**Background**

A specialist maker of laser welding equipment sells wheeled welding carts through dealers. Small metal shops buy them to weld short, repeated seams with a handheld fibre laser gun. Holding the gun steady for hours is tiring, and the seams vary. The maker wants a six-axis collaborative arm on the cart that carries the same gun and works beside people. It is a middle-priced product, so cost matters but accuracy comes first. Volume is 500 a year.

**Goals**

- Reach 922 mm from the shoulder axis to the last axis.
- Carry 5 kg at the tool flange besides the gun.
- Turn each axis at 180°/s, through at least 280° with a bare flange.
- Return to a point within ±0.05 mm.
- Let dealers service it on site with hand tools.

**Constraints**

- Mass with gun and everything down to the cart: 28 kg at most, for two people to lift.
- Fixed area on the cart: 250 × 250 mm at most.
- The cart top has eight M6 threads on a 100 mm grid round an empty centre.
- The bare arm must also fit dealers' stands: four M8 threads on a 132 mm circle, with two 8 mm pins midway between them.
- Tool flange to ISO 9409-1-50-4-M6.
- The gun weighs 0.8 kg and has an oval grip 29 × 36 mm. It must be held unaltered. Its fibre, hoses and cables come in one sleeve 22 mm thick that may not be parted.
- The control box gives 48 V, 300 W in usual work and 14 A at most.
- Protection IP54, in workshop dust and splashes.
- Without power, every axis must hold its load. One fault must not defeat the emergency stop.
- Contact forces on people within ISO/TS 15066.

# The design

**What the shoulder has to hold**

The worst static case is the arm level, with the wrist turned so that the flange lies farthest out. By the drawn volumes and the bought parts' estimated masses the arm weighs about 24 kg, which I split by link. The moment at the shoulder is 9.81 × (9.2 kg × 0.21 m + 4 × 0.62 + 3.6 × 0.85 + 1.7 × 0.99 + 5 × 0.96) = 137 Nm. The 1.7 kg is the tool end with the gun and its clamp.

At the first wrist axis the 5 kg sits √(102² + 100²) = 143 mm out and gives 7 Nm. Gun and wrist bring that to about 11 Nm. These two numbers size the drives.

**Two joint sizes, three of each**

One size throughout would be simplest to stock. But a large joint link weighs 4.6 kg against 1.6 kg for a small one. Three large ones in the wrist would add 9 kg at about 0.85 m, or 75 Nm, and the shoulder would need a still larger joint. So J1 to J3 share a Ø116 joint and J4 to J6 a Ø80 one. At 500 arms a year that makes 1,500 of each.

The links are 425 and 395 mm, and the wrist adds 102 mm: 922 mm.

**Getting the forearm past the upper arm**

The upper arm stands 138 mm beside J1's axis, and a cast elbow brings the forearm back over that axis. The arm can then fold, with 138 − 45 − 42.5 = 50.5 mm between the tubes. With both tubes in one plane, the elbow would stop far short of 280°.

The wrist needs room too. The capped end of the last joint sweeps a 77 mm radius round J5. With J4 and J5 bolted directly together, J5's axis would lie 102 mm from the forearm's, and the cap would foul the Ø80 tube by 15 mm. A 26 mm spacer turns that into 11 mm of clearance. The longer tool end can still touch the forearm when the wrist is folded right back, so software must bar that pose.

**Gear, motor and brake**

Planetary gears are cheaper, but one arcminute of play is 0.27 mm at full reach. I take strain wave gears with built-in crossed roller bearings.

- **Large joints:** size 25, 120:1. A 1.5 Nm motor gives 1.5 × 120 × 0.75 = 135 Nm steadily and 200 in short peaks. Holding the arm level takes only 137 / 120 = 1.14 Nm at the motor; lifting it through that pose goes 2 Nm over the 135 for a moment. The gear bears 140 Nm on average and 395 Nm in a stop.
- **Small joints:** size 14, 100:1. A 0.27 Nm motor could give 17 Nm, so the gear's 14 Nm average is the limit. It bears 70 Nm in a stop.
- **Speed:** 180°/s is 30 rpm, so the motors run at 3,600 and 3,000 rpm.
- **Brakes:** spring-applied, on the motor shaft. They hold 1.5 × 120 = 180 Nm and 0.35 × 100 = 35 Nm.

A motor encoder alone would miss the gear's wind-up, so each joint has a second magnetic ring on its output. At an expected 19 bits, one step is 0.011 mm at full reach.

**Screws that nobody sees**

A closed joint module with an outside screw ring is easy to swap. But the gear is already Ø110, and M4 heads outside it would push the housing well past Ø116. Instead the gear is screwed to its neighbour first, with all heads in the open, and the housing goes over it. The price is that a joint is serviced by taking it apart from the cap's end.

Friction carries the torque. Twelve M4 at 5.6 kN on a 51 mm radius give 12 × 5,600 × 0.15 × 0.051 = 514 Nm, against 395. Eight M3 at 3 kN on 32 mm give 115 Nm, against 70. The thinnest margin is at the small gear's fixed ring, where eight M3 on 22 mm give 79 Nm against 70. A torque wrench's scatter of a quarter can use that up, and can bring the large gear's 514 Nm down to 386, so both gears still need dowels or adhesive.

**Wires inside, laser sleeve outside**

Power, data, brake feed and both stop channels run from board to board through a tube fixed to each joint's output, 18 or 8 mm in bore. Grommets at both ends spread the twist along the tube. Outside wiring would snag and wear.

The gun's 22 mm sleeve fits neither bore and may not be parted. It hangs in a loop and slides through a Ø28 guide strapped to the upper arm. Only the gun grips it.

Each stop channel has its own conductor. One is the gate drivers' only supply; the other opens a buffer in the drive signals. Either takes the torque off without firmware.

**Standing on two hole patterns**

The cart's nearest threads are 100 mm from the centre, outside a foot made for a 132 mm circle. A foot covering both would be over 200 mm wide on every stand. So the base keeps a Ø149 foot, and a 220 mm square plate, 15 mm thick, adapts it to the cart.

**Holding a gun made for hands**

Two 7075 jaws with vees clamp the oval grip, which cannot turn in them. ABS pads protect its surface. Two M5 screws at 2 Nm pull with about 2 kN each. The upper jaw's foot is screwed and pinned under an adapter disc on the ISO flange, so the flange stays standard.

**Making 500 a year**

- **Housings and elbow:** sand cast A356-T6, then bored. Milling from solid would cut most of each block away, and die-casting tools would be hard to repay at 1,500 pieces.
- **Arm tubes, flanges, caps and carriers:** turned from 6061 or 7075 and drilled, so they need no tooling. The upper arm is Ø90 with a 4 mm wall. At its weakest unsupported section a 395 Nm stop gives 395,000 / 21,000 = 19 MPa; 6061-T6 yields at about 275.
- **Orange rings, light ring, shaped pads and collars:** moulded, with draft. One flat pad in the upper jaw is cut from sheet.
- **Carriers:** these centre the motor shaft on the gear, so their seats are matched to 0.01 mm of play. This costs gauging time.
- **Bought:** gears, motors, brakes, bearings, encoder rings, seals and connectors.

**Building and opening it**

Each joint grows from its output: flange and gear, input shaft, housing, rear carrier, brake, encoders, boards, wire plate. J1 is built on the base and plugged from below before the base is bolted down. The wrist is built as a unit and held in the forearm by eight radial screws. The caps close the arm, and the gun follows. For service, four screws open a cap onto the plugs; boards and encoders lie under the wire plate.

**Check against the brief**

- **Reach 922 mm:** met.
- **5 kg besides the gun:** to be tested, with the load's centre at the flange face. On estimated masses the shoulder needs 137 Nm to lift through the level pose, 2 more than its motor gives steadily but within the 200 of its short peaks. J4 uses 11 of 14 Nm. J4's spare 3 Nm lets the load sit only about 60 mm farther out. Motor heating in a long level hold is to be tested. The sleeve's weight and pull must still be added to these sums.
- **180°/s:** the gearing gives it; to be tested under full load. Lifting that load at full speed takes 137 × 3.14 / 0.75 = 570 W at the motor shaft, and the motor's losses come out of the same 670 W supply. The controller must plan moves within it.
- **280° of travel:** met by the joints themselves; J3 has 320° and the others 350°. Missed by the shoulder on the cart: its axis is 167 mm above the top, so the elbow touches down about 15° below level and some 210° remain. A riser under the base must add at least 425 × sin 50° + 58 − 167 = 217 mm, at some cost in stiffness. The gun and its sleeve block further poses. There are no hard stops, so software guards both these poses and the wires.
- **±0.05 mm:** to be tested.
- **28 kg:** missed with the riser. All else comes to 27.2 kg by estimate, before wires, which leaves 0.8 kg for it. A Ø116 tube 217 mm long with a 5 mm wall alone weighs 1.0 kg, and with flanges about 1.6 kg. So 0.8 kg and the weight of the wires must first come off the arm or the plate.
- **250 mm square:** met, at 220 mm.
- **Hole patterns and ISO flange:** met, with eight holes for M6 on the 100 mm grid, four for M8 and two for pins on the 132 mm circle, and four M6 on 50 mm in the flange.
- **Gun held unaltered, sleeve whole:** met in form, as neither is cut or drilled. Whether the grip bears the screws' 4 kN, and the ABS pads keep it despite creep, isn't shown and must be worked out. Far poses draw sleeve through the guide, so slack must be left behind the cart.
- **300 W in usual work:** to be tested.
- **IP54:** lip seals at the seams and foam under the caps; to be tested. The base is open below and needs a seal on the plate, not yet in the model.
- **Holding without power:** met, 180 Nm against 137 and 35 against 11.
- **Emergency stop with one fault:** two channels provided; to be tested.
- **Contact forces:** sensed from motor current, with no separate torque sensor; to be tested. Missed at full speed: at 3.14 × 0.96 = 3 m/s the 5 kg alone strikes a chest of 40 kg with 3 × √(4.4 kg × 25,000 N/m) = 1,000 N, against 280 N allowed. The gun's 9 mm nozzle touches only with the notched flat round its 5 mm bore, about 0.2 cm². There 280 N presses with 280 / 0.2 = 1,400 N/cm², against 240. So beside people the control box must hold arm and load to 0.08 m/s, about 5°/s at full reach, by a safety-rated limit, which slows the moves; the maker must say whether that will do. Half the moving arm, 11 kg, with 6 kg of load and gun then strikes with 0.08 × √(11.9 kg × 25,000 N/m) = 44 N, and the nozzle presses with 44 / 0.2 = 220 N/cm². The nozzle stays only 8% under its limit, on estimated masses, so even a free blow isn't shown safe: it needs a blunt guard or a lower speed. The head has no limit for free blows, so the arm must be kept away from it. A person pinned against the work may bear only half of both limits, and whether the sensing stops the arm in time for that is to be tested. The speed limit is not yet safe against one fault: one port reads both encoders of a joint. They must be read separately, so that no single fault hides the speed.
- **Service on site:** partly missed. Boards, encoders and brakes change with hand tools, but work on a gear or shaft bearing needs a press, and a joint cannot be exchanged as a closed unit. So dealers get gear, shaft and carriers as ready-pressed sets, picked to each housing's recorded seat sizes; that costs stock. The housing must still be warmed to 60 °C to slip over the carriers. The maker has yet to be asked if heat and such sets are acceptable.
- **Cost:** not costed.

**Next steps**

The model that follows lacks the separate encoder readings, the riser, the base's seal and the gears' dowels or adhesive; these and steps 1 and 2 hold up its release.

1. Separate the encoder readings, and measure contact forces and nozzle pressure at 0.08 m/s, free and pinned.
2. Take weight off the arm or plate, draw the riser within the 28 kg, weigh the arm with it, and test ±0.05 mm on it.
3. Try a gear change on site with hand tools and a hot-air gun.

design.py (build123d, millimetres) builds the pieces and their assembly, and ends with product, the parts list, where each made piece names the folder of its shop programs. Its other words: bodies: what moves as one, the first standing still; joins: how the copies of a body hold; joints: a tree, each at 0 in the pose drawn; couples: gears, screws, belts and cables; order: each copy with the way it comes from, and how far; show: about six seconds of the product at work; stands: false if it is held, hung or bolted down; mounted: what a wall, door or bench holds; edge: stands at a table's edge; part_of: the larger machine; yearly: how many are made in a year; spec: the ratings, loads, sizes and flows of such a product; drives: what moves each axis; tools: tool points with their payload; unit: two parts of one bought reducer or screw; harnesses: wires and cables with their ends, holds and runs, cut to length; tolerances: datums, sizes and fits that matter, by piece. Part 1 of 3:

FILE: design.py
"""Six-axis collaborative arm, 5 kg and 922 mm, on its mounting plate, with a laser welding gun."""

import math
from collections import defaultdict
from dataclasses import dataclass
from functools import cache
from itertools import accumulate
from types import SimpleNamespace

from build123d import *


# ---------------------------------------------------------------- sizes

SLIP = 0.04  # off a pilot's diameter
LINK_SLIP = 0.08  # the same where it enters a link
CLOSE = 0.01  # the same where it centres a bearing or the gear; these pairs are gauged and matched to this play
BOND = 0.06  # off a bonded seat's diameter
RETAINED = 0.02  # the same under an encoder ring and round a tail bearing, for retaining compound
TIGHT = 0.02  # interference of a pressed seat
LEAD = 0.5  # lead-in chamfer
SEAM = 0.5  # running gap between two links
PILOT_H, PILOT_DEPTH = 3, 4
BOARD_T = 1.6
PITCH = {2.5: 0.45, 3: 0.5, 4: 0.7, 5: 0.8, 6: 1, 8: 1.25, 12: 1, 14: 1, 16: 1.5, 17: 1}
TAP_DRILL = {2.5: 2.05, 3: 2.5, 4: 3.3, 5: 4.2, 6: 5, 8: 6.8, 12: 11, 14: 13, 16: 14.5}
CLEAR = {2.5: 2.9, 3: 3.4, 4: 4.5, 5: 5.5, 6: 6.6, 8: 9}
CAP_HEAD = {2.5: (4.5, 2), 3: (5.5, 2.5), 4: (7, 3), 5: (8.5, 4), 6: (10, 5), 8: (13, 6)}  # ISO 4762: head, key

# A joint's z runs from the face of the link that its output is screwed to, toward its cap; its branch points along x.
LARGE = SimpleNamespace(
    name="Large", d=116, length=154, mouth=135, ring_h=5, ring_bore=113, cap_pcd=104, cap_screw=(3, 20), dish=(94, 3), cap_floor=148,
    branch_at=72, branch_face=66, blend=5, ticked=False,
    # Housing's inside and the coupling to the next link
    wall=4.5, skirt=(111, 41), seam_seal=(108, 112, 3), carrier_d=98, seat=(51, 82), stop_d=73, mouth_d=97, rim_h=11, branch_core=84, waist=112,
    pilot=90, out_pcd=102, out_n=12, out_screw=(4, 35), dowel=4, flange_t=6, tube=(21, 18), grommet=(16, 4.4),
    # Size 25 strain wave gear with its crossed roller bearing
    gear_size=25, ratio=120, gear_d=110, brim=(88, 9), race=(88, 27), spline=(85, 29, 40), spline_pilot=68, cup_d=62, spline_pcd=77, spline_n=16, spline_screw=(4, 25),
    # Motor, input shaft, brake and encoders
    stator=(76, 54), stack=(56, 76), turns=(53, 79), shaft_bore=22, hub_d=28, flat=13, rotor_seat=33.4, tail=(26, 105),
    bearing=("6806", 30, 42, 7), seal=(37, 4), nose=(25, 32, 4), tie_pcd=87, tie_screw=(5, 45), brake=(72, 89, 103), brake_pcd=64, brake_screw=(3, 20),
    clip=(26.6, 1.5, 3.2), lug=4.7,  # DIN 471: groove, thickness, width
    snap_ring=(43.2, 1.5, 2.3),  # BR 42 likewise
    motor_ring=(64, 1.28, 56), output_ring=(32, 2, 44.5),  # nonius rings: pole pairs, pole width, diameter
    # Board stack
    post_pcd=87, post=22, board_flat=42, branch_flat=37, board_bore=23, tail_bearing=("6704", 20, 27, 4), plate_boss=62,
)
SMALL = SimpleNamespace(
    name="Small", d=80, length=118, mouth=101, ring_h=4, ring_bore=77, cap_pcd=72, cap_screw=(2.5, 20), dish=(64, 1.5), cap_floor=114.5,
    branch_at=52, branch_face=50, blend=8, ticked=True,
    # Housing's inside and the coupling to the next link
    wall=4, skirt=(72, 28.5), seam_seal=(69, 74, 3), carrier_d=65, seat=(37, 56), stop_d=48, mouth_d=65, rim_h=10, branch_core=49, waist=74,
    pilot=54, out_pcd=64, out_n=8, out_screw=(3, 25), dowel=3, flange_t=5, tube=(11, 8), grommet=(7, 3.4),
    # Size 14 strain wave gear with its crossed roller bearing
    gear_size=14, ratio=100, gear_d=70, brim=(52, 7), race=(53, 19), spline=(50, 21, 27), spline_pilot=38, cup_d=35, spline_pcd=44, spline_n=8, spline_screw=(3, 20),
    # Motor, input shaft, brake and encoders
    stator=(50, 30), stack=(41.5, 49.5), turns=(38, 53), shaft_bore=12, hub_d=16, flat=7.3, rotor_seat=19.6, tail=(14.5, 74.5),
    bearing=("6803", 17, 26, 5), seal=(23, 3), nose=(14, 20, 3), tie_pcd=57.5, tie_screw=(3, 30), brake=(48, 62, 73), brake_pcd=42, brake_screw=(2.5, 16),
    clip=(15.2, 1, 2.2), lug=3.7,  # DIN 471: groove, thickness, width
    snap_ring=(26.8, 1, 1.75),  # BR 26 likewise
    motor_ring=(32, 2, 44.5), output_ring=(32, 1.28, 30),  # nonius rings: pole pairs, pole width, diameter
    # Board stack
    post_pcd=56, post=20, board_flat=27, branch_flat=26, board_bore=14, tail_bearing=("6700", 10, 15, 4), plate_boss=18,
)
SIZES = {s.name: s for s in (LARGE, SMALL)}
BRANCH_STEP = 0.6  # the branch is so much slimmer than the barrel, so that the blend runs all round
SEAM_SEAT, LIGHT_CORD = 3.5, 1  # floor of the seam seal's seat; the light ring's O-rings
GASKET_T, GASKET_ROOM, CAP_LAND = 1.5, 1, 0.75
GEAR_SCREW, GEAR_SCREW_SEAT = (2.5, 10), 3
SENSOR_GAP, ENCODER_RING_T, HUB_LIP = 1.4, 2, 0.5  # from board to ring, with the chip's 1 mm
MOTOR_SHIM, OUTPUT_SHIM = 0.5, 1  # nominal: each is picked in steps of 0.05 to give its ring 0.4 of air
RING_PLAY = 0.15  # off a moulded ring's height, so that the screws clamp metal on metal
RIM_T, MID_POST, SHORT_POST, POST_AF, POST_STUD, BOARD_SCREW = 5, 7, 5, 4.5, 4, 2.5
WAVE_GAP, GROMMET_L, GROMMET_RIM, GROMMET_BEAD = 0.8, 3, 1.5, 1
SPOKE_W, SPOKE_FILLET, BOSS_GAP, PLUG_BAY = 7, 4.5, 1.5, (26, 29)  # the wire plate; width and inner edge of its bay for the motor's plugs
GAP_PAD, GAP_PAD_Y = (28, 13, 2), 21  # between a large drive's bridge and the wire plate
WEB_Z, CUP_WALL, SPLINE_RECESS = 3, 0.6, 1.5
ROTOR_RECESS = (38, 45, 7)  # in each face of a large rotor: its diameters and depth
SEAL_SHOULDER = 1  # between the front bearing and the shaft seal
GLUE_GROOVE = (0.1, 0.4)  # in the front bearing's journal: off its diameter, and width as a part of the bearing's
DOWEL_SLOT = 1  # a dowel that only clocks a piece stands in a slot that is so much longer than wide
ZERO_MARK = (2.5, 1.5, 2.5)  # diameter, depth, distance from the seam
TICK = (1.5, 2.5, 0.5)  # width, length and depth of the zero ticks on wrist and tool end

PLATE, PLATE_T, PLATE_GRID, PLATE_SPARE_PCD, PLATE_PIN = 220, 15, 100, 170, (70, -42)
PLATE_CHAMFER = 0.8
PLATE_SCREW, PLATE_SCREW_SEAT = (6, 20), 8  # the screws are drawn only down to the cart's top
FOOT_D, FOOT_H, TAPER_TOP, BASE_H = 149, 13, 70, 80
FOOT_PCD, FOOT_SCREW, POCKET_Z, POCKET_R, POCKET_ANGLE = 132, (8, 30), 19, 7.5, 50
BASE_BORE, BASE_CEILING, EARTH_AT = 108, 64, (-48, 0)
INLET_ANGLE, INLET_Z, INLET_FACE, INLET_THREAD = 135, 24, 66, 12
INLET_RECESS = 29  # takes a 19 mm socket
SUPPLY_D = 10

UPPER_ARM, UPPER_D, UPPER_BORE, UPPER_FLANGE = 425, 90, 82.5, (110, 8)
UPPER_STOCK_BORE, UPPER_SPIGOT, UPPER_FLANGE_BORE, TUBE_SCREWS, TUBE_SCREW_Z = 82, 20, 68, 12, 16
COLLAR_BAND, COLLAR_H, COLLAR_LIP = 10, 24, 93
COLLAR_GRIP = 1.8  # the lip is so much smaller than the tube
FOREARM, FOREARM_D, FOREARM_BORE, FLARE_END = 395, 80, 72, 125
ELBOW_DROP, ELBOW_SEAM, ELBOW_END_D = 66, 80, 85
ELBOW_WALL, ELBOW_FLANGE, ELBOW_SHOULDER, ELBOW_SPIGOT, ELBOW_THROAT = 5, 15, 8, (FOREARM_BORE - 2 * BOND, 40), 56
ELBOW_SCREW, ELBOW_SCREW_ANGLES = (4, 12), range(-60, 61, 30)  # ISO 10642, on the side toward the upper arm
END_FLANGE_L, END_FLANGE_BORE = 19, 48
WRIST_SCREW, WRIST_SCREWS, SUNK_HEAD, SUNK_BY = (4, 10), 8, 8.96, 0.3  # ISO 10642
SPACER_L, SPACER_BORE = 26, 48

TOOL_BODY_L, LIGHT_H, TOOL_SHOULDER, TOOL_L, PORT_Z, PORT_D = 14, 4.5, 41, 48, 28, {12: 14, 14: 15.5}
LIGHT_BORE, TOOL_ROOM, TOOL_FLOOR, TOOL_LEDGE, TOOL_PCD, TOOL_BOARD_PCD, PORT_FACE, PORT_L = 75, 62, 36, 46, 69.4, 53, 37.5, 12
TOOL_PILOT = (74, 1.2)
LEDGE_RELIEF, LEDGE_PAD = (10, 1.5), 5  # width and depth of the cuts between the tool board's three pads
ISO_REGISTER, ISO_RECESS, ISO_PCD = 63, 31.5, 50  # ISO 9409-1-50-4-M6
ADAPTER_D, ADAPTER_T, ADAPTER_RIM, ADAPTER_SPARE_PCD = 68, 10, 2, 31
ADAPTER_FACE = -TOOL_L - ADAPTER_T

# The gun and its clamp, in the tool end's frame.
JAW_X, JAW_L, JAW_R, JAW_GAP = -ISO_PCD / 2, 36, 22.5, 14  # the jaws' middle, length and back, and the gap between them
VEE_MOUTH, VEE_FLOOR, VEE_DEPTH, VEE_CORNER = 33, 11, 16, 4.2
EAR_T, EAR_END, EAR_REACH, EAR_SCREW_Y, EAR_CORNER, EAR_SCREW = 6, 25, 32, 26.5, 2, (5, 35)  # an ear swells from its ends to its screw
TONGUE_W, TONGUE_T, TONGUE_END, TONGUE_STEP, NOTCH_R = 26, 7.5, -18, (15, 28), 2.6  # the upper jaw's foot, and from and to of its step
JAW_DOWEL_Y, JAW_RELIEF = 9, ADAPTER_D + 1
PAD_L, PAD_HEEL, PAD_W, PAD_NOSE, PAD_DRAFT = 49, 33, 14, 6, 2  # an orange pad: length at its noses and at its heel, width, width of a nose
CROWN_W, CROWN_HEAD = 5, (6, 2)  # the pad in the upper jaw's crown; its head's length, and its height before the jaw's face
PAD_PEG, PAD_PEG_X = (3, 2.5), 11
GRIP_Y, GRIP_Z, GRIP_W, GRIP_H = 58, ADAPTER_FACE - JAW_GAP / 2, 29, 36
GUN_NOSE, GUN_TILT = (-123, GRIP_Z - 43), 27
BOOT_END, BOOT_Z = 120, GRIP_Z - 4
BARREL_OUT = 85  # set by the lock nut

STRAP_AT, STRAP_W, STRAP_T = 305, 23, 1.5
GUIDE_BORE, GUIDE_D, GUIDE_W, GUIDE_FOOT = 28, 42, 20, 16  # the ring on the strap's back, in which the gun's bundle slides and turns
GUIDE_ANGLE, GUIDE_LEAN = -15, 25  # its place round the upper arm, and its lean from the arm's axis

TURN, LEAN, RAISE, NOD, SWING, SPIN = -3.4, 35.2, 7.6, 7.1, 0, -7

# ---------------------------------------------------------------- frames


def branch_plane(s):
    """The face of a housing's branch."""
    return Plane((s.branch_face, 0, s.branch_at), x_dir=(0, 0, 1), z_dir=(1, 0, 0))


def above(z):
    return Plane.XY.offset(z)


def below(z):
    return Plane((0, 0, z), x_dir=(1, 0, 0), z_dir=(0, 0, -1))


def radial(angle, r, z):
    """A plane that faces away from the z axis."""
    way = Vector(*polar(1, angle), 0)
    return Plane(way * r + Vector(0, 0, z), x_dir=(0, 0, 1), z_dir=way)


def polar(r, angle):
    return r * math.cos(math.radians(angle)), r * math.sin(math.radians(angle))


def circle_of(pcd, count, start=0.0):
    return [polar(pcd / 2, start + 360 * k / count) for k in range(count)]


ON_BASE = Pos(0, 0, PLATE_T)
OUT1 = ON_BASE * Pos(0, 0, BASE_H)
J1 = OUT1 * Rot(0, 0, 180 + TURN)
OUT2 = J1 * Location(branch_plane(LARGE))
J2 = OUT2 * Rot(0, 0, LEAN)
ON_UPPER = J2 * Location(branch_plane(LARGE))
J3 = J2 * Pos(UPPER_ARM, 0, 0) * Rot(0, 0, 180)
FOLD = 90 - LEAN + RAISE
OUT3 = J3 * Rot(0, 0, FOLD)
J4 = OUT3 * Pos(FOREARM, 0, SMALL.branch_at - ELBOW_DROP) * Rot(0, 180, 0)
ON_FOREARM = J4 * Location(branch_plane(SMALL))
OUT4 = J4 * Rot(0, 0, RAISE - NOD)
J5 = OUT4 * Pos(0, 0, -SPACER_L) * Location(branch_plane(SMALL)).inverse()
OUT5 = J5 * Rot(0, 0, SWING - 90)
J6 = OUT5 * Location(branch_plane(SMALL)).inverse()
OUT6 = J6 * Rot(0, 0, SPIN)
GUN = Pos(GUN_NOSE[0], GRIP_Y, GUN_NOSE[1]) * Rot(0, GUN_TILT, 0)  # z runs from the nose to the gun's back
UPPER_L = UPPER_ARM - 2 * LARGE.branch_face
FOREARM_L = FOREARM - SMALL.branch_face - ELBOW_SEAM

# ---------------------------------------------------------------- features


def corners(section):
    """(radius, z) of each corner of a section that is given as (diameter, z) or (diameter, z, chamfer)."""
    points, out = [Vector(p[0] / 2, p[1]) for p in section], []
    for k, (p, given) in enumerate(zip(points, section)):
        beside = (points[k - 1], points[(k + 1) % len(points)])
        out += [p + (q - p).normalized() * given[2] for q in beside] if len(given) > 2 else [p]
    return [(p.X, p.Y) for p in out]


def half(section):
    """The sketch that is revolved about z."""
    with BuildSketch(Plane.XZ, mode=Mode.PRIVATE) as sketch:
        Polygon(*corners(section), align=None)
    return sketch.sketch


def band(bore, d, z0, z1, edge=0):
    """The section of a plain ring."""
    return [(*p, edge) if edge and p[0] else p for p in ((bore, z0), (d, z0), (d, z1), (bore, z1))]


def discs(plane, spots, d):
    with BuildSketch(plane, mode=Mode.PRIVATE) as sketch:
        with Locations(*spots):
            Circle(d / 2)
    return sketch.sketch


def slots(plane, spots, width):
    with BuildSketch(plane, mode=Mode.PRIVATE) as sketch:
        with Locations(*[Location((x, y), math.degrees(math.atan2(y, x))) for x, y in spots]):
            SlotCenterToCenter(DOWEL_SLOT, width)
    return sketch.sketch


def hexagon(plane, across_flats):
    with BuildSketch(plane, mode=Mode.PRIVATE) as sketch:
        RegularPolygon(across_flats / 2, 6, major_radius=False)
    return sketch.sketch


@dataclass
class Holes:
    """Like holes that go into a face. kind: drill, flat (bottomed), ream, bottom ream, slot (radial, for a dowel), tap, or tap through. sink: a countersink's diameter."""

    face: Plane
    spots: list
    d: float
    depth: float
    kind: str = "drill"
    sink: float = 0

    @property
    def drill_d(self):
        return TAP_DRILL[self.d] if "tap" in self.kind else self.d - (0.2 if self.d < 13 else 0.5) if "ream" in self.kind else self.d

    @property
    def drill_depth(self):
        return self.depth + (2 * PITCH[self.d] if self.kind == "tap" else 0.6 if self.kind == "ream" else 0)


def drill(patterns):
    """Cuts the holes into the part that is being built."""
    for h in patterns:
        extrude((slots if h.kind == "slot" else discs)(h.face, h.spots, h.d), h.depth, dir=-h.face.z_dir, mode=Mode.SUBTRACT)
        if h.drill_depth > h.depth:
            extrude(discs(h.face, h.spots, h.drill_d), h.drill_depth, dir=-h.face.z_dir, mode=Mode.SUBTRACT)
        for spot in h.spots if h.sink else ():
            mouth = Plane(Location(h.face) * Pos(*spot))
            revolve(mouth * half([(0, 0), (h.sink, 0), (0, -h.sink / 2)]), Axis(mouth.origin, mouth.z_dir), mode=Mode.SUBTRACT)


def tick(face):
    """The outline of a zero tick, about the seam at which it runs out."""
    width, length, _ = TICK
    with BuildSketch(face, mode=Mode.PRIVATE) as slot:
        SlotOverall(2 * length, width)
    return slot.sketch


def turned(section, holes=()):
    """A piece that is one revolve and its holes."""
    with BuildPart() as piece:
        revolve(half(section), Axis.Z)
        drill(holes)
    return piece.part


CENTRE = [(0, 0)]


def out_spots(s):
    return circle_of(s.out_pcd, s.out_n, 180 / s.out_n)


def dowel_hole(s, face, depth=None):
    return Holes(face, [(s.out_pcd / 2, 0)], s.dowel, depth or s.dowel, "ream")


def coupling_holes(s, face):
    """What a joint's output, an arm tube or the spacer is screwed to."""
    return [Holes(face, out_spots(s), s.out_screw[0], 2 * s.out_screw[0] + 1.5, "tap"), dowel_hole(s, face)]


def zero_mark(face):
    return Holes(face, CENTRE, *ZERO_MARK[:2], "flat")


def tie_spots(s):
    return circle_of(s.tie_pcd, 8, 22.5)


def carrier_pin(s):
    return [(0, -s.tie_pcd / 2)]


def mirrored(spots):
    """The same places, seen from below."""
    return [(x, -y) for x, y in spots]


def cap_spots(s):
    return circle_of(s.cap_pcd, 4, 45)


# ---------------------------------------------------------------- plate and base


def plate_holes():
    top = above(PLATE_T)
    grid = [(i * PLATE_GRID, j * PLATE_GRID) for i in (-1, 0, 1) for j in (-1, 0, 1) if i or j]
    return [
        Holes(top, grid, CLEAR[6], PLATE_T),
        Holes(top, grid, 11, PLATE_T - PLATE_SCREW_SEAT, "flat", 11 + 2 * PLATE_CHAMFER),
        Holes(top, circle_of(FOOT_PCD, 4) + circle_of(PLATE_SPARE_PCD, 4), 8, PLATE_T, "tap through", 8 + 2 * PLATE_CHAMFER),
        Holes(top, circle_of(FOOT_PCD, 2, 135) + [PLATE_PIN, (-PLATE_PIN[0], -PLATE_PIN[1])], 8, 10, "ream", 8 + 2 * PLATE_CHAMFER),
    ]


@cache
def make_mounting_plate():
    with BuildPart() as plate:
        with BuildSketch():
            Rectangle(PLATE, PLATE)
            fillet(vertices(), 2)
        extrude(amount=PLATE_T)
        chamfer(plate.faces().sort_by(Axis.Z)[-1].edges(), PLATE_CHAMFER)
        drill(plate_holes())
    return plate.part


def base_section():
    s = LARGE
    return [(BASE_BORE, 0, 1), (FOOT_D, 0, LEAD), (FOOT_D, FOOT_H), (s.d, TAPER_TOP), (s.d, BASE_H, 0.3), (s.pilot, BASE_H, LEAD),
            (s.pilot, BASE_H - PILOT_DEPTH), (s.branch_core, BASE_H - PILOT_DEPTH), (s.branch_core, BASE_CEILING, 1), (BASE_BORE, BASE_CEILING)]


def base_holes():
    return [
        *coupling_holes(LARGE, above(BASE_H)),
        Holes(below(0), circle_of(FOOT_PCD, 4), CLEAR[FOOT_SCREW[0]], POCKET_Z),
        Holes(below(0), [polar(FOOT_PCD / 2, 45)], 8, 7, "ream"),
        Holes(below(0), [polar(FOOT_PCD / 2, 225)], 8, 7, "slot"),
        Holes(below(BASE_CEILING), [EARTH_AT], 4, 9, "tap"),
        Holes(radial(INLET_ANGLE, FOOT_D / 2, INLET_Z), CENTRE, INLET_RECESS, FOOT_D / 2 - INLET_FACE, "flat"),
        Holes(radial(INLET_ANGLE, INLET_FACE, INLET_Z), CENTRE, 16, INLET_FACE - BASE_BORE / 2 + 1, "tap through"),
        zero_mark(radial(-90, LARGE.d / 2, BASE_H - ZERO_MARK[2])),
    ]


def pocket_outline():
    """The four V-shaped bolt pockets."""
    tip, run = FOOT_PCD / 2 - POCKET_R / math.sin(math.radians(POCKET_ANGLE)), 22
    spread = run * math.tan(math.radians(POCKET_ANGLE))
    with BuildSketch(mode=Mode.PRIVATE) as vee:
        Polygon((tip, 0), (tip + run, -spread), (tip + run, spread), align=None)
        fillet(vee.vertices().sort_by(Axis.X)[0], POCKET_R)
    with BuildSketch(above(POCKET_Z), mode=Mode.PRIVATE) as pockets:
        with PolarLocations(0, 4):
            add(vee.sketch)
    return pockets.sketch


@cache
def make_base():
    with BuildPart() as base:
        revolve(half(base_section()), Axis.Z)
        extrude(pocket_outline(), BASE_H, dir=(0, 0, 1), mode=Mode.SUBTRACT)
        drill(base_holes())
    return base.part


# ---------------------------------------------------------------- housings, caps and rings


def housing_skin(s, over=10):
    """Barrel and branch with their blend, longer than the housing at all three ends."""
    with BuildPart() as skin:
        with Locations((0, 0, s.mouth / 2)):
            Cylinder(s.d / 2, s.mouth + 2 * over, rotation=(0, 0, 180))
        with BuildSketch(branch_plane(s).offset(-s.branch_face)):
            Circle((s.d - BRANCH_STEP) / 2)
        extrude(amount=s.branch_face + over)
        fillet([e for e in skin.edges() if e.geom_type not in (GeomType.LINE, GeomType.CIRCLE)], s.blend)
    return skin.part


def housing_chamber(s):
    """The cored room round brake and boards, as corners from the rear carrier's seat toward the mouth."""
    bore = s.d - 2 * s.wall
    return [(bore, s.seat[1] + 2, 2), (bore, s.mouth - s.rim_h, 2)]


def housing_bore(s):
    """All that is hollow along the barrel's axis."""
    (skirt, skirt_h), (front, rear), seal = s.skirt, s.seat, s.seam_seal[1]
    return [(0, SEAM), (seal + 2 * LEAD, SEAM), (seal, SEAM + LEAD), (seal, SEAM_SEAT), (skirt, SEAM_SEAT), (skirt, skirt_h), (s.carrier_d, skirt_h, LEAD), (s.carrier_d, front),
            (s.stator[0], front, LEAD), (s.stator[0], s.stack[1]), (s.stop_d, s.stack[1]), (s.stop_d, rear, LEAD), (s.mouth_d, rear), (s.mouth_d, rear + 2),
            *housing_chamber(s), (s.mouth_d, s.mouth - s.rim_h), (s.mouth_d, s.mouth - GASKET_ROOM), (gasket_recess(s), s.mouth - GASKET_ROOM),
            (gasket_recess(s), s.mouth), (0, s.mouth)]


def branch_room(s, over=0):
    """The cored room in the branch, with the window through which the wires reach the boards; the core maker rounds its edges to R2"""
    step, waist, top = s.skirt[1] + 3, s.waist, s.seat[1] + 2
    barrel = [(0, 0), (s.d + 4, 0), (s.d + 4, step), (waist, step + 3), (waist, top), (0, top)]
    with BuildPart() as room:
        extrude(discs(branch_plane(s).offset(over), CENTRE, s.branch_core), -s.branch_face - over)
        revolve(half(barrel).rotate(Axis.Z, 180), Axis.Z, mode=Mode.SUBTRACT)
    return room.part


def housing_holes(s):
    pin, mark = carrier_pin(s), Plane(Location(branch_plane(s)) * Location(radial(180, (s.d - BRANCH_STEP) / 2, -ZERO_MARK[2])))
    return [
        *coupling_holes(s, branch_plane(s)),
        Holes(below(s.seat[0]), tie_spots(s), CLEAR[s.tie_screw[0]], s.seat[1] - s.seat[0]),
        Holes(below(s.seat[0]), mirrored(pin), 3, 3, "bottom ream"),
        Holes(above(s.seat[1]), pin, 3, 3, "bottom ream"),
        Holes(above(s.mouth), cap_spots(s), s.cap_screw[0], 7, "tap"),
        zero_mark(mark),
    ]


def housing_tick(s):
    return radial(0, s.d / 2, SEAM)


def housing(s):
    skin, room = housing_skin(s), branch_room(s)
    with BuildPart() as casting:
        add(skin)
        split(bisect_by=above(SEAM), keep=Keep.TOP)
        split(bisect_by=above(s.mouth), keep=Keep.BOTTOM)
        split(bisect_by=branch_plane(s), keep=Keep.BOTTOM)
        revolve(half(housing_bore(s)).rotate(Axis.Z, 180), Axis.Z, mode=Mode.SUBTRACT)
        add(room, mode=Mode.SUBTRACT)
        pilot = [(0, 0), (s.pilot + 2 * LEAD, 0), (s.pilot, -LEAD), (s.pilot, -PILOT_DEPTH), (0, -PILOT_DEPTH)]
        revolve(branch_plane(s) * half(pilot), Axis((0, 0, s.branch_at), (1, 0, 0)), mode=Mode.SUBTRACT)
        drill(housing_holes(s))
        if s.ticked:
            extrude(tick(housing_tick(s)), TICK[2], both=True, mode=Mode.SUBTRACT)
    return casting.part


def gasket_recess(s):
    return s.ring_bore - 0.7 - 2 * CAP_LAND


def cap_section(s):
    lip, shoulder = s.mouth_d - 0.1, s.mouth + s.ring_h
    return [(0, s.cap_floor), (lip - 2, s.cap_floor, 1), (lip - 2, s.mouth - 2.5), (lip, s.mouth - 2.5, 0.3), (lip, s.mouth), (s.ring_bore - 0.7, s.mouth),
            (s.ring_bore - 0.7, shoulder), (s.d, shoulder), (s.d, s.length, 1), (0, s.length)]


def cap_gasket(s):
    """Closed-cell foam that seals the cap."""
    with BuildPart() as gasket:
        with BuildSketch():
            Circle(gasket_recess(s) / 2 - 0.2)
            Circle(s.mouth_d / 2, mode=Mode.SUBTRACT)
            with PolarLocations(s.cap_pcd / 2 + 3, 4, 45):
                SlotCenterToCenter(6, CLEAR[s.cap_screw[0]], mode=Mode.SUBTRACT)
        extrude(amount=GASKET_T)
    return gasket.part


def cap_screw_seat(s):
    return s.mouth + s.cap_screw[1] - 6


def cap_holes(s):
    top, d = above(s.length), s.cap_screw[0]
    return [Holes(top, cap_spots(s), CLEAR[d], s.length - s.mouth), Holes(top, cap_spots(s), CAP_HEAD[d][0] + 0.7, s.length - cap_screw_seat(s), "flat")]


def dish_radius(s):
    across, deep = s.dish
    return (across**2 / 4 + deep**2) / (2 * deep)


def cap(s):
    across, deep = s.dish
    with BuildPart() as lid:
        revolve(half(cap_section(s)), Axis.Z)
        with BuildSketch(Plane.XZ):
            with BuildLine():
                TangentArc((0, s.length - deep), (across / 2, s.length), tangent=(1, 0))
                Polyline((across / 2, s.length), (0, s.length), (0, s.length - deep))
            make_face()
        revolve(axis=Axis.Z, mode=Mode.SUBTRACT)
        drill(cap_holes(s))
    return lid.part


def drafted_ring(bore, d, height, draft=1):
    """The section of a moulded ring."""
    lean = 2 * height * math.tan(math.radians(draft))
    return [(bore + lean, 0), (d, 0), (d - lean, height), (bore, height)]


def trim_ring_section(s):
    return drafted_ring(s.ring_bore, s.d, s.ring_h - RING_PLAY)


# ---------------------------------------------------------------- upper arm, forearm and spacer


def upper_flange_section():
    (flange, t), pilot, spigot = UPPER_FLANGE, LARGE.pilot - LINK_SLIP, UPPER_BORE - BOND
    return [(UPPER_FLANGE_BORE, -PILOT_H, 6), (pilot, -PILOT_H, LEAD), (pilot, 0), (flange, 0, LEAD), (flange, t), (spigot, t),
            (spigot, t + UPPER_SPIGOT, LEAD), (UPPER_FLANGE_BORE, t + UPPER_SPIGOT, 4)]


def tube_screw_faces(d, z=TUBE_SCREW_Z):
    return [radial(360 * k / TUBE_SCREWS, d / 2, z) for k in range(TUBE_SCREWS)]


def upper_flange_holes():
    s = LARGE
    return [Holes(below(0), out_spots(s), CLEAR[s.out_screw[0]], UPPER_FLANGE[1]), dowel_hole(s, below(0), s.dowel + 0.5),
            *(Holes(face, CENTRE, WRIST_SCREW[0], 8, "tap through") for face in tube_screw_faces(UPPER_BORE))]


@cache
def make_upper_arm_flange():
    return turned(upper_flange_section(), upper_flange_holes())


def upper_tube_section():
    face, floor = UPPER_FLANGE[1], UPPER_FLANGE[1] + UPPER_SPIGOT + 1
    end = [(UPPER_STOCK_BORE, floor), (UPPER_BORE, floor), (UPPER_BORE, face, LEAD), (UPPER_D, face, LEAD)]
    return end + [(p[0], UPPER_L - p[1], *p[2:]) for p in reversed(end)]


def sunk_holes(faces, depth=5, sunk_by=SUNK_BY):
    return [Holes(face, CENTRE, CLEAR[WRIST_SCREW[0]], depth, sink=SUNK_HEAD + 2 * sunk_by) for face in faces]


def upper_tube_holes():
    return sunk_holes(tube_screw_faces(UPPER_D) + tube_screw_faces(UPPER_D, UPPER_L - TUBE_SCREW_Z))


@cache
def make_upper_arm_tube():
    return turned(upper_tube_section(), upper_tube_holes())


def collar_section():
    flange, heads = UPPER_FLANGE[0], UPPER_FLANGE[1] + LARGE.out_screw[0]
    return [(flange - 0.8, 0), (LARGE.d, 0), (LARGE.d - 0.4, COLLAR_BAND + 1), (COLLAR_LIP, COLLAR_H), (UPPER_D - COLLAR_GRIP, COLLAR_H),
            (UPPER_D - COLLAR_GRIP, COLLAR_H - 1.5), (flange - 1, heads + 0.2)]


@cache
def make_collar():
    return turned(collar_section())


def bend(wall=0, sections=7):
    """The elbow's body: circles that fan from J3's face round to the forearm."""
    circles = []
    for k in range(sections):
        c, s = polar(1, 90 * k / (sections - 1))
        inner, outer = (Vector(ELBOW_SEAM - (ELBOW_SEAM + side * LARGE.d / 2) * c, 0, -(ELBOW_DROP + side * ELBOW_END_D / 2) * s) for side in (-1, 1))
        across = (inner - outer).normalized()
        plane = Plane((inner + outer) / 2, x_dir=across, z_dir=across.cross(Vector(0, -1, 0)))
        circles.append(discs(plane, CENTRE, (inner - outer).length - 2 * wall))
    with BuildPart() as body:
        loft(circles)
    return body.part


ELBOW_END = Plane((ELBOW_SEAM, 0, -ELBOW_DROP), x_dir=(0, 0, 1), z_dir=(1, 0, 0))


def elbow_room(over=0):
    """The cored passage through the elbow; the core maker rounds its edges to R2"""
    inside = bend(ELBOW_WALL)
    with BuildPart() as room:
        add(inside)
        split(bisect_by=above(-ELBOW_FLANGE), keep=Keep.BOTTOM)
        split(bisect_by=ELBOW_END.offset(-ELBOW_SHOULDER), keep=Keep.BOTTOM)
        extrude(discs(above(over), CENTRE, LARGE.branch_core), -ELBOW_FLANGE - over)
        extrude(discs(ELBOW_END.offset(-ELBOW_SHOULDER), CENTRE, ELBOW_THROAT), ELBOW_SHOULDER + ELBOW_SPIGOT[1] + over)
    return room.part


def elbow_screw_faces(d):
    """Round the middle of the spigot, in the elbow's frame."""
    return [Plane(Location(ELBOW_END) * Location(radial(angle, d / 2, ELBOW_SPIGOT[1] / 2))) for angle in ELBOW_SCREW_ANGLES]


def elbow_holes():
    return [*coupling_holes(LARGE, above(0)), *(Holes(face, CENTRE, ELBOW_SCREW[0], 9, "tap through") for face in elbow_screw_faces(FOREARM_BORE))]


@cache
def make_elbow_bend():
    outside, room, (spigot, length) = bend(), elbow_room(), ELBOW_SPIGOT
    with BuildPart() as elbow:
        add(outside)
        revolve(ELBOW_END * half([(0, 0), (spigot, 0), (spigot, length, LEAD), (0, length)]), Axis(ELBOW_END.origin, ELBOW_END.z_dir))
        add(room, mode=Mode.SUBTRACT)
        revolve(half([(0, 0), (LARGE.pilot + 2 * LEAD, 0), (LARGE.pilot, -LEAD), (LARGE.pilot, -PILOT_DEPTH), (0, -PILOT_DEPTH)]), Axis.Z, mode=Mode.SUBTRACT)
        drill(elbow_holes())
    return elbow.part


def forearm_section():
    """z runs from J4's branch toward the elbow."""
    floor = FOREARM_L - ELBOW_SPIGOT[1] - 1
    return [(FOREARM_BORE, 0, LEAD), (FOREARM_D, 0, 0.3), (FOREARM_D, FOREARM_L + ELBOW_SEAM - FLARE_END), (ELBOW_END_D, FOREARM_L, 0.3),
            (FOREARM_BORE, FOREARM_L, LEAD), (FOREARM_BORE, floor), (FOREARM_BORE - 2, floor), (FOREARM_BORE - 2, END_FLANGE_L), (FOREARM_BORE, END_FLANGE_L)]


FLARE_AT_SCREWS = ELBOW_END_D - (ELBOW_END_D - FOREARM_D) * (ELBOW_SPIGOT[1] - SUNK_HEAD) / 2 / (FLARE_END - ELBOW_SEAM)  # its diameter at the heads' high side
ELBOW_SUNK_BY = SUNK_BY + 0.5


def wrist_screw_faces(d):
    """The wrist comes off the forearm by these screws."""
    return [radial(360 * k / WRIST_SCREWS, d / 2, END_FLANGE_L / 2) for k in range(WRIST_SCREWS)]


def forearm_holes():
    at_elbow = [Plane(ON_FOREARM.inverse() * OUT3 * Location(face)) for face in elbow_screw_faces(FLARE_AT_SCREWS)]
    return [*sunk_holes(wrist_screw_faces(FOREARM_D)), *sunk_holes(at_elbow, 7, ELBOW_SUNK_BY)]


@cache
def make_forearm_tube():
    return turned(forearm_section(), forearm_holes())


def end_flange_section():
    spigot, plug = SMALL.pilot - LINK_SLIP, FOREARM_BORE - BOND
    return [(END_FLANGE_BORE, -PILOT_H, LEAD), (spigot, -PILOT_H, LEAD), (spigot, 0), (plug, 0, 0.3), (plug, END_FLANGE_L, LEAD), (END_FLANGE_BORE, END_FLANGE_L, LEAD)]


def end_flange_holes():
    s = SMALL
    return [Holes(below(0), out_spots(s), CLEAR[3], END_FLANGE_L), dowel_hole(s, below(0), s.dowel + 0.5),
            *(Holes(face, CENTRE, WRIST_SCREW[0], 7.5, "tap") for face in wrist_screw_faces(FOREARM_BORE))]


@cache
def make_forearm_flange():
    return turned(end_flange_section(), end_flange_holes())


def spacer_section():
    s = SMALL
    return [(SPACER_BORE, -PILOT_H, LEAD), (s.pilot - LINK_SLIP, -PILOT_H, LEAD), (s.pilot - LINK_SLIP, 0), (s.d, 0, 0.3), (s.d, SPACER_L, 0.3),
            (s.pilot, SPACER_L, LEAD), (s.pilot, SPACER_L - PILOT_DEPTH), (SPACER_BORE, SPACER_L - PILOT_DEPTH)]


SPACER_TOP = above(SPACER_L).rotated((0, 0, 90 / SMALL.out_n))  # J4's screws stand between the spacer's own


def spacer_holes():
    s = SMALL
    return [*coupling_holes(s, SPACER_TOP), Holes(above(SPACER_L), out_spots(s), CLEAR[3], SPACER_L),
            Holes(above(SPACER_L), out_spots(s), 6.5, SPACER_L - END_FLANGE_L, "flat"), dowel_hole(s, below(0), s.dowel + 0.5),
            zero_mark(radial(180, s.d / 2, SPACER_L - ZERO_MARK[2]))]


@cache
def make_wrist_spacer():
    return turned(spacer_section(), spacer_holes())


# ---------------------------------------------------------------- tool end

TOOL_JOINT = TOOL_BODY_L + LIGHT_H + TOOL_PILOT[1]  # where body and flange meet, metal on metal
TOOL_SPOTS = [spot for aside in (-6, 6) for spot in circle_of(TOOL_PCD, 4, 45 + aside)]
TOOL_DOWEL = [(TOOL_PCD / 2, 0)]  # the flange goes on in one position only
TOOL_BOARD_BORE = 16  # passes the bus's finished JST PHD plug, 12.8 across its corners
TOOL_BOARD_ANGLES = (0, 135, 225)
TOOL_BOARD_SPOTS = [polar(TOOL_BOARD_PCD / 2, angle) for angle in TOOL_BOARD_ANGLES]
LAMP_ANGLES = [22.5 + 45 * k for k in range(8)]
WINDOW_W = 14
SOCKET_ANGLE, BUTTON_ANGLES = 180, (270, 90)
TOOL_TICK = radial(BUTTON_ANGLES[0], SMALL.d / 2, 0)


def tool_body_section():
    s, neck, pilot, step = SMALL, LIGHT_BORE - 0.2, TOOL_PILOT[0] - SLIP, 0.3 - TOOL_BODY_L - LIGHT_H
    return [(TOOL_LEDGE, -TOOL_BODY_L), (TOOL_ROOM, -TOOL_BODY_L), (TOOL_ROOM, -TOOL_JOINT), (pilot, -TOOL_JOINT, 0.1), (pilot, step), (neck, step),
            (neck, -TOOL_BODY_L), (s.d, -TOOL_BODY_L), (s.d, 0, 0.3), (s.pilot, 0, LEAD), (s.pilot, -PILOT_DEPTH), (TOOL_LEDGE, -PILOT_DEPTH)]


def tool_body_holes():
    return [*coupling_holes(SMALL, above(0)), Holes(below(-TOOL_JOINT), mirrored(TOOL_SPOTS), 3, 8, "tap"),
            Holes(below(-TOOL_BODY_L), mirrored(TOOL_BOARD_SPOTS), BOARD_SCREW, 5, "tap"), Holes(below(-TOOL_JOINT), TOOL_DOWEL, SMALL.dowel, SMALL.dowel, "ream")]


def ledge_reliefs():
    """Radius, first and last angle of the arcs along which the ledge is cut back, so that the board lies on it only at its screws."""
    r = (TOOL_ROOM - LEDGE_RELIEF[0]) / 2
    aside = math.degrees(math.asin((LEDGE_RELIEF[0] + LEDGE_PAD) / 2 / r))
    return [(r, a + aside, b - aside) for a, b in zip(TOOL_BOARD_ANGLES, (*TOOL_BOARD_ANGLES[1:], 360))]


@cache
def make_tool_end_body():
    with BuildPart() as body:
        revolve(half(tool_body_section()), Axis.Z)
        with BuildSketch(above(-TOOL_BODY_L)):  # windows from the lamps to the light ring
            with PolarLocations(TOOL_PCD / 2, len(LAMP_ANGLES), LAMP_ANGLES[0]):
                Rectangle(12, WINDOW_W)
        extrude(amount=TOOL_BODY_L - TOOL_JOINT, mode=Mode.SUBTRACT)
        with BuildSketch(above(-TOOL_BODY_L)):
            for r, first, last in ledge_reliefs():
                SlotArc(Edge.make_circle(r, start_angle=first, end_angle=last), LEDGE_RELIEF[0])
        extrude(amount=LEDGE_RELIEF[1], dir=(0, 0, 1), mode=Mode.SUBTRACT)
        drill(tool_body_holes())
        extrude(tick(TOOL_TICK), TICK[2], both=True, mode=Mode.SUBTRACT)
    return body.part


def light_ring_section():
    """An O-ring lies in a recess at each end."""
    (wide, _), foot, top, (bore, height) = drafted_ring(LIGHT_BORE, SMALL.d, LIGHT_H - RING_PLAY)
    recess, deep = LIGHT_BORE + 2.6 * LIGHT_CORD, 0.8 * LIGHT_CORD - RING_PLAY / 2
    return [(recess, 0), foot, top, (recess, height), (recess, height - deep), (bore, height - deep), (wide, deep), (recess, deep)]


@cache
def make_light_ring():
    return turned(light_ring_section())


def tool_flange_section():
    top, seat = -TOOL_BODY_L - LIGHT_H, TOOL_PILOT[0]
    return [(0, 6 - TOOL_L), (ISO_RECESS, 6 - TOOL_L), (ISO_RECESS, -TOOL_L, LEAD), (ISO_REGISTER - SLIP, -TOOL_L, LEAD), (ISO_REGISTER - SLIP, -TOOL_SHOULDER),
            (SMALL.d, -TOOL_SHOULDER, 0.8), (SMALL.d, top), (seat, top, 0.1), (seat, -TOOL_JOINT), (TOOL_ROOM, -TOOL_JOINT), (TOOL_ROOM, -TOOL_FLOOR), (0, -TOOL_FLOOR)]


def tool_flange_holes():
    face, r = below(-TOOL_L), SMALL.d / 2
    ports = [h for a, d in zip((SOCKET_ANGLE, *BUTTON_ANGLES), (14, 12, 12))
             for h in (Holes(radial(a, r, -PORT_Z), CENTRE, PORT_D[d], r - PORT_FACE, "flat"), Holes(radial(a, PORT_FACE, -PORT_Z), CENTRE, d, 7.5, "tap through"))]
    return [Holes(face, circle_of(ISO_PCD, 4, 45), 6, 7.5, "tap"), Holes(face, [(ISO_PCD / 2, 0)], 6, 6, "ream"),
            Holes(face, mirrored(TOOL_SPOTS), 6, TOOL_L - TOOL_SHOULDER + 3, "flat"),
            Holes(below(3 - TOOL_SHOULDER), mirrored(TOOL_SPOTS), CLEAR[3], TOOL_SHOULDER - 3 - TOOL_JOINT),
            Holes(above(-TOOL_JOINT), TOOL_DOWEL, SMALL.dowel, SMALL.dowel + 0.5, "slot"), *ports]


@cache
def make_tool_flange():
    return turned(tool_flange_section(), tool_flange_holes())


@cache
def make_tool_socket():
    """IEC 61076-2-101 socket, eight pins: M12x1 coupling thread inside an M14x1 shell. z = 0 is the seat in the wall."""
    with BuildPart() as socket:
        revolve(half([(0, -PORT_L), (10, -PORT_L), (10, -8), (14, -8), (14, 0), (15, 0), (15, 2, 0.3), (12, 2), (12, -6.5), (8.2, -6.5), (8.2, 1), (0, 1)]), Axis.Z)
        drill([Holes(above(1), CENTRE + circle_of(5.5, 7), 1, 4), Holes(above(1), [(-4.1, 0)], 1.5, 7.5)])  # contacts and coding groove
        with Locations((0, -7, 2), (0, 7, 2)):  # slots for the fitting key
            Box(1.5, 3, 2, mode=Mode.SUBTRACT)
    return socket.part


@cache
def make_button():
    return turned([(0, -PORT_L), (10, -PORT_L), (10, -7), (12, -7), (12, 0), (13.6, 0), (13.6, 2, 0.5), (9.4, 2), (9.4, 1), (8.6, 1), (8.6, 2.4, 0.4), (0, 2.4)])


# ---------------------------------------------------------------- gun clamp

EAR_SPOTS = [(JAW_X, GRIP_Y + side * EAR_SCREW_Y) for side in (-1, 1)]
JAW_SCREW_SPOT, JAW_DOWEL_SPOTS = (JAW_X, 0), [(JAW_X, side * JAW_DOWEL_Y) for side in (-1, 1)]
FLANK = math.degrees(math.atan2(VEE_DEPTH, (VEE_MOUTH - VEE_FLOOR) / 2))


def adapter_section():
    """Its rim takes the flange's outer register."""
    rim = ADAPTER_RIM - TOOL_L
    return [(20, ADAPTER_FACE, LEAD), (ADAPTER_D, ADAPTER_FACE, LEAD), (ADAPTER_D, rim, LEAD), (ISO_REGISTER, rim, LEAD), (ISO_REGISTER, -TOOL_L), (20, -TOOL_L, LEAD)]


def adapter_holes():
    face = below(ADAPTER_FACE)
    return [Holes(face, circle_of(ISO_PCD, 4, 45), CLEAR[6], ADAPTER_T), Holes(face, circle_of(ISO_PCD, 4, 45), 11.5, ADAPTER_T - 4, "flat"),
            Holes(face, mirrored([JAW_SCREW_SPOT]), 6, ADAPTER_T, "tap through"), Holes(face, mirrored(JAW_DOWEL_SPOTS), 4, 4, "ream"),
            Holes(face, [(ISO_PCD / 2, 0)], 6, ADAPTER_T + 0.3, "slot"),
            # Spare threads for other tools
            Holes(face, circle_of(ISO_PCD, 2, 90), 6, ADAPTER_T, "tap through"), Holes(face, circle_of(ADAPTER_SPARE_PCD, 4), 4, 6, "tap")]


@cache
def make_gun_adapter():
    return turned(adapter_section(), adapter_holes())


def jaw_frame(side):
    """The middle of a jaw's mouth, with z toward its back: side 1 is the upper jaw, -1 the lower."""
    return Pos(JAW_X, GRIP_Y, GRIP_Z + side * JAW_GAP / 2) * Rot(90 - 90 * side, 0, 0)


def pad_places(side):
    """On both flanks of a jaw's vee, with y from its mouth inward and z toward the grip."""
    return [jaw_frame(side) * Rot(0, 0, turn) * Pos(0, VEE_MOUTH / 2, 0) * Rot(180 - FLANK, 0, 0) for turn in (0, 180)]


PAD_PEG_SPOTS = [(side * PAD_PEG_X, PAD_W / 2) for side in (-1, 1)]


def peg_holes(side):
    return [Holes(Plane(place), PAD_PEG_SPOTS, PAD_PEG[0], PAD_PEG[1] + 0.5, "blind") for place in pad_places(side)]


def jaw_back(side):
    with BuildSketch(Plane(jaw_frame(side) * Location(Plane.YZ)), mode=Mode.PRIVATE) as back:
        Circle(JAW_R)
        Rectangle(2 * EAR_REACH, EAR_REACH, align=(Align.CENTER, Align.MIN), mode=Mode.INTERSECT)
    return back.sketch


def jaw_vee(side):
    with BuildSketch(Plane(jaw_frame(side) * Location(Plane.YZ)), mode=Mode.PRIVATE) as vee:
        Trapezoid(VEE_MOUTH, VEE_DEPTH, FLANK, align=(Align.CENTER, Align.MIN))
        fillet(vee.vertices().group_by(Axis.Y)[-1], VEE_CORNER)
    return vee.sketch

def ear_outline(z, tongue=False):
    """Both ears, seen along the screws. On the upper jaw the near one is cut back to two notches beside the foot."""
    x0, x1 = JAW_X - JAW_L / 2, JAW_X + JAW_L / 2
    with BuildSketch(above(z), mode=Mode.PRIVATE) as ears:
        with BuildLine():
            ThreePointArc((x0, GRIP_Y + EAR_END), (JAW_X, GRIP_Y + EAR_REACH), (x1, GRIP_Y + EAR_END))
            for x in (x0, x1):
                Line((x, GRIP_Y + EAR_END), (x, GRIP_Y - EAR_END))
            if tongue:
                Line((x0, GRIP_Y - EAR_END), (x1, GRIP_Y - EAR_END))
            else:
                ThreePointArc((x0, GRIP_Y - EAR_END), (JAW_X, GRIP_Y - EAR_REACH), (x1, GRIP_Y - EAR_END))
        make_face()
        fillet(ears.vertices(), EAR_CORNER)
        if tongue:
            SlotCenterPoint((JAW_X, TONGUE_STEP[1]), (JAW_X, TONGUE_END + TONGUE_W / 2), TONGUE_W)
            fillet([v for v in ears.vertices() if abs(v.Y - GRIP_Y + EAR_END) < 0.01 and abs(v.X - JAW_X) < TONGUE_W / 2 + 0.01], NOTCH_R)
    return ears.sketch


def upper_jaw_holes():
    under, seat = below(ADAPTER_FACE - TONGUE_T), Plane((*JAW_SCREW_SPOT, ADAPTER_FACE))
    return [Holes(below(ADAPTER_FACE), mirrored(EAR_SPOTS), EAR_SCREW[0], EAR_T, "tap through"),
            Holes(under, mirrored([JAW_SCREW_SPOT]), CLEAR[6], TONGUE_T), Holes(seat, [(0, JAW_DOWEL_Y)], 4, 4.5, "ream"), Holes(seat, [(0, -JAW_DOWEL_Y)], 4, 4.5, "slot")]


@cache
def make_upper_jaw():
    """Its foot steps down from the ear and runs under the adapter."""
    (front, rear), sole = TONGUE_STEP, ADAPTER_FACE - TONGUE_T
    with BuildPart() as jaw:
        extrude(ear_outline(sole, tongue=True), TONGUE_T + EAR_T, dir=(0, 0, 1))
        with Locations((JAW_X, rear, ADAPTER_FACE)):
            Box(2 * JAW_L, 3 * EAR_REACH, TONGUE_T, align=(Align.CENTER, Align.MIN, Align.MAX), mode=Mode.SUBTRACT)
        with BuildSketch(above(ADAPTER_FACE)):
            Circle(JAW_RELIEF / 2)
            with Locations((JAW_X, front)):
                Rectangle(JAW_L, JAW_L, align=(Align.CENTER, Align.MAX))
        extrude(amount=EAR_T, mode=Mode.SUBTRACT)
        fillet([e for e in jaw.edges().filter_by(Axis.Z) if abs(e.center().Y - front) < 0.01], EAR_CORNER)
        extrude(jaw_back(1), JAW_L / 2, both=True)
        extrude(jaw_vee(1), JAW_L, both=True, mode=Mode.SUBTRACT)
        drill(upper_jaw_holes() + peg_holes(1))
    return jaw.part


def lower_jaw_holes():
    return [Holes(above(GRIP_Z - JAW_GAP / 2), EAR_SPOTS, CLEAR[EAR_SCREW[0]], EAR_T)]


@cache
def make_lower_jaw():
    with BuildPart() as jaw:
        extrude(ear_outline(GRIP_Z - JAW_GAP / 2), EAR_T, dir=(0, 0, -1))
        extrude(jaw_back(-1), JAW_L / 2, both=True)
        extrude(jaw_vee(-1), JAW_L, both=True, mode=Mode.SUBTRACT)
        drill(lower_jaw_holes() + peg_holes(-1))
    return jaw.part


@cache
def make_jaw_liner():
    """A pad with its flat back on z = 0. Its face is hollowed to the grip, and a nose stands out at each end of the jaw."""
    grip = Plane(pad_places(1)[0].inverse() * Pos(JAW_X, GRIP_Y, GRIP_Z) * Location(Plane.YZ))
    with BuildPart() as pad:
        with BuildSketch():
            right = [(PAD_L / 2, 0), (PAD_L / 2, PAD_NOSE), (PAD_HEEL / 2, PAD_W)]
            Polygon(*right, *((-x, y) for x, y in reversed(right)), align=None)
            fillet(vertices(), EAR_CORNER)
        extrude(amount=EAR_T, taper=PAD_DRAFT)
        with BuildSketch(grip):
            Ellipse(GRIP_H / 2, GRIP_W / 2, rotation=-90)
        extrude(amount=PAD_L, both=True, mode=Mode.SUBTRACT)
        extrude(discs(below(0), mirrored(PAD_PEG_SPOTS), PAD_PEG[0] - 0.2), PAD_PEG[1], taper=2 * PAD_DRAFT)
    return pad.part


CROWN = jaw_frame(1) * Pos(0, CROWN_W / 2, 0) * Location(Plane.XZ)


@cache
def make_crown_liner():
    """It fills the room between the grip's back and the upper jaw's crown; its head stops against the jaw's face."""
    (head, rise), end, sole = CROWN_HEAD, JAW_L / 2, (GRIP_H - JAW_GAP) / 2
    with BuildPart() as pad:
        with BuildSketch():
            Polygon((-end - head, sole), (end, sole), (end, VEE_DEPTH), (-end, VEE_DEPTH), (-end, VEE_DEPTH + rise), (rise - end - head, VEE_DEPTH + rise), align=None)
            fillet(vertices().sort_by(Axis.X)[:2], EAR_CORNER)
        extrude(amount=CROWN_W)
    return pad.part


# ---------------------------------------------------------------- gun and strap (bought)

# Along the gun from its nose: place, top and underside from the beam's axis, width, corner radius.
GUN_ROWS = [(0, 17, 23, 29, 9), (12, 21, 24, 34, 11), (40, 22, 26, 36, 13), (75, 20, 27, 36, 14), (104, 14, 26, 35, 14), (122, 10, 25, 33, 14), (129, 6, 21, 27, 12)]
GUN_RIBS, GUN_VENTS, GUN_HATCH, GUN_SEAM, GUN_CROSS_SEAMS = range(81, 121, 6), (-13, -10.5, -8), (8, 69), -2, (4.5, 74)
# The chin under the nose, which carries the stud: place, near and far side from the beam's axis, width, corner radius.
CHIN_ROWS = [(-4.5, 14.5, 23, 16, 3), (1, 14, 25, 19, 4), (8, 12, 25.5, 21, 5), (18, 10, 25.5, 22, 6), (30, 10, 23.5, 19, 6)]
GUN_STUD, STUD_D = Plane((21.5, -7, 0), x_dir=(1, 0, 0), z_dir=(0, -1, 0)), 7
# Along the grip in the tool end's frame: x, width, top and underside from its middle. The clamp holds its waist; the butt runs out in the boot over the fibre's QBH plug.
WAIST = [(JAW_X + side * (PAD_L / 2 + 1), GRIP_W, GRIP_H / 2, GRIP_H / 2) for side in (-1, 1)]
NECK_ROWS = [(-90, 30, 25, 27), (-82, 32, 23, 26), (-74, 32, 21, 25), (-66, 31, 19, 24), (-58, 30, 18, 21.5), WAIST[0]]
BUTT_ROWS = [WAIST[1], (12, 31, 18, 23), (24, 31.5, 18, 22.5), (36, 32, 17.5, 24.5), (48, 31, 15, 22.5), (60, 29, 12.5, 19), (72, 28, 11, 17.5), (84, 27, 10.5, 17.5),
             (96, 27, 10, 17.5), (108, 26, 9.5, 17), (BOOT_END, 24, 8, 16)]
# Down from the grip's middle: depth, front and back in x, width.
HORN_ROWS = [(14, -84, -48, 20), (20, -79, -45, 19), (25, -73, -46, 18), (30, -65, -48.5, 16), (34, -60, -51, 14), (36, -57.5, -52.5, 10)]  # the trigger's housing
TRIGGER_ROWS = [(20, -86, -60, 12), (25, -81, -58, 12), (29, -76, -57, 12), (33, -70.5, -56, 12), (37, -66.5, -56.5, 12), (40, -64, -58, 11), (41.5, -62.5, -59.5, 8)]
TRIGGER_RIBS = [28 + 2 * k for k in range(6)]


@cache
def gun_shell(less=0):
    with BuildPart() as shell:
        for z, top, under, width, corner in GUN_ROWS:
            with BuildSketch(above(z)):
                with Locations(((under - top) / 2, 0)):
                    RectangleRounded(top + under - 2 * less, width - 2 * less, corner - less)
        loft()
    return shell.part


def gun_grooves():
    """The seams of the shell's halves, nose and back, the finger grooves over its back, and three slits on each cheek."""
    floor, length = gun_shell(0.7), GUN_ROWS[-1][0]
    with BuildPart() as grooves:
        with Locations((GUN_SEAM, 0, length / 2)):
            Box(0.5, 50, length - 8)
        with Locations(*[(GUN_SEAM + side * 17, 0, z) for side, z in zip((-1, 1), GUN_CROSS_SEAMS)]):
            Box(34, 50, 0.5)
        with Locations(*[(-20, 0, z) for z in GUN_RIBS]):
            Box(26, 25, 1.6)
        with Locations(*[(x, 0, 13) for x in GUN_VENTS]):
            Box(1.2, 50, 11)
        add(floor, mode=Mode.SUBTRACT)
    return grooves.part


def grip_loft(rows):
    with BuildPart() as grip:
        for x, width, top, under in rows:
            with BuildSketch(Plane.YZ.offset(x)):
                with Locations((GRIP_Y, GRIP_Z + (top - under) / 2)):
                    Ellipse((top + under) / 2, width / 2, rotation=90)
        loft() if len(rows) > 1 else extrude(amount=WAIST[1][0] - WAIST[0][0])
    return grip.part


def hanging_loft(rows, round_by, set_back=0):
    """A body under the grip; round_by is the corners' radius as a part of a section's short side."""
    with BuildPart() as body:
        for depth, front, back, width in rows:
            with BuildSketch(above(GRIP_Z - depth)):
                with Locations(((front + back) / 2 + set_back, GRIP_Y)):
                    RectangleRounded(back - front, width + set_back / 2, round_by * min(back - front, width))
        loft()
    return body.part


@cache
def gun_grip():
    """In the tool end's frame."""
    bodies = [*map(grip_loft, (NECK_ROWS, WAIST[:1], BUTT_ROWS)), hanging_loft(HORN_ROWS, 0.4)]
    with BuildPart() as grip:
        for body in bodies:
            add(body)
    return grip.part


@cache
def make_gun_body():
    shell, grooves, grip = gun_shell(), gun_grooves(), GUN.inverse() * gun_grip()
    with BuildPart() as gun:
        add(shell)
        for end in (0, -1):
            fillet(gun.faces().filter_by(Plane.XY).sort_by(Axis.Z)[end].edges(), 2.5)
        add(grooves, mode=Mode.SUBTRACT)
        with Locations(*[(-20, 0, z) for z in GUN_HATCH]):  # notches at the ends of the lens hatch
            Box(5, 18, 2.5, mode=Mode.SUBTRACT)
        for z, near, far, width, corner in CHIN_ROWS:
            with BuildSketch(above(z)):
                with Locations(((near + far) / 2, 0)):
                    RectangleRounded(far - near, width, corner)
        loft()
        extrude(discs(GUN_STUD, CENTRE, STUD_D + 0.5), 10, mode=Mode.SUBTRACT)
        add(grip)
    return gun.part


@cache
def make_gun_trigger():
    """In the tool end's frame: a blade with a hollow, ribbed face."""
    blade, floor, grip = hanging_loft(TRIGGER_ROWS, 0.25), hanging_loft(TRIGGER_ROWS, 0.25, 1.4), gun_grip()
    with BuildPart() as grooves:
        with Locations(*[(TRIGGER_ROWS[-1][1], GRIP_Y, GRIP_Z - depth) for depth in TRIGGER_RIBS]):
            Box(30, GRIP_W, 0.9, align=(Align.MAX, Align.CENTER, Align.CENTER))
        add(floor, mode=Mode.SUBTRACT)
    with BuildPart() as trigger:
        add(blade)
        add(grooves.part, mode=Mode.SUBTRACT)
        add(grip, mode=Mode.SUBTRACT)
    return trigger.part


@cache
def make_gun_lock_nut():
    with BuildPart() as nut:
        revolve(half([(10, -13), (27, -13, 1), (27, -2, 1), (22, -2), (22, 0), (10, 0)]), Axis.Z)
        extrude(hexagon(above(-13), 17), -6)
        drill([Holes(above(0), CENTRE, 10, 19), Holes(above(-2), circle_of(27.8, 24), 1.4, 11)])
    return nut.part


@cache
def make_gun_barrel():
    return turned([(7, -BARREL_OUT), (17, -BARREL_OUT, 0.5), (17, 29 - BARREL_OUT, 1), (10, 29 - BARREL_OUT), (10, 0), (7, 0)])


@cache
def make_gun_nozzle():
    seat, tip = -BARREL_OUT, -BARREL_OUT - 25
    with BuildPart() as nozzle:
        revolve(half([(5, tip), (9, tip, 0.7), (9, tip + 3), (7.5, tip + 5), (13.5, seat - 4), (17, seat - 4, 0.5), (17, seat), (7, seat)]), Axis.Z)
        with Locations((0, 0, tip)):  # the notch that rides on a filler wire
            Cylinder(1.2, 12, rotation=(0, 90, 0), mode=Mode.SUBTRACT)
    return nozzle.part


@cache
def make_gun_stud():
    """The screw that takes a wire guide."""
    with BuildPart() as stud:
        revolve(half(band(0, STUD_D, 0, 4, 0.8)), Axis.Z)
        extrude(hexagon(above(4), 3), -2, mode=Mode.SUBTRACT)
    return stud.part
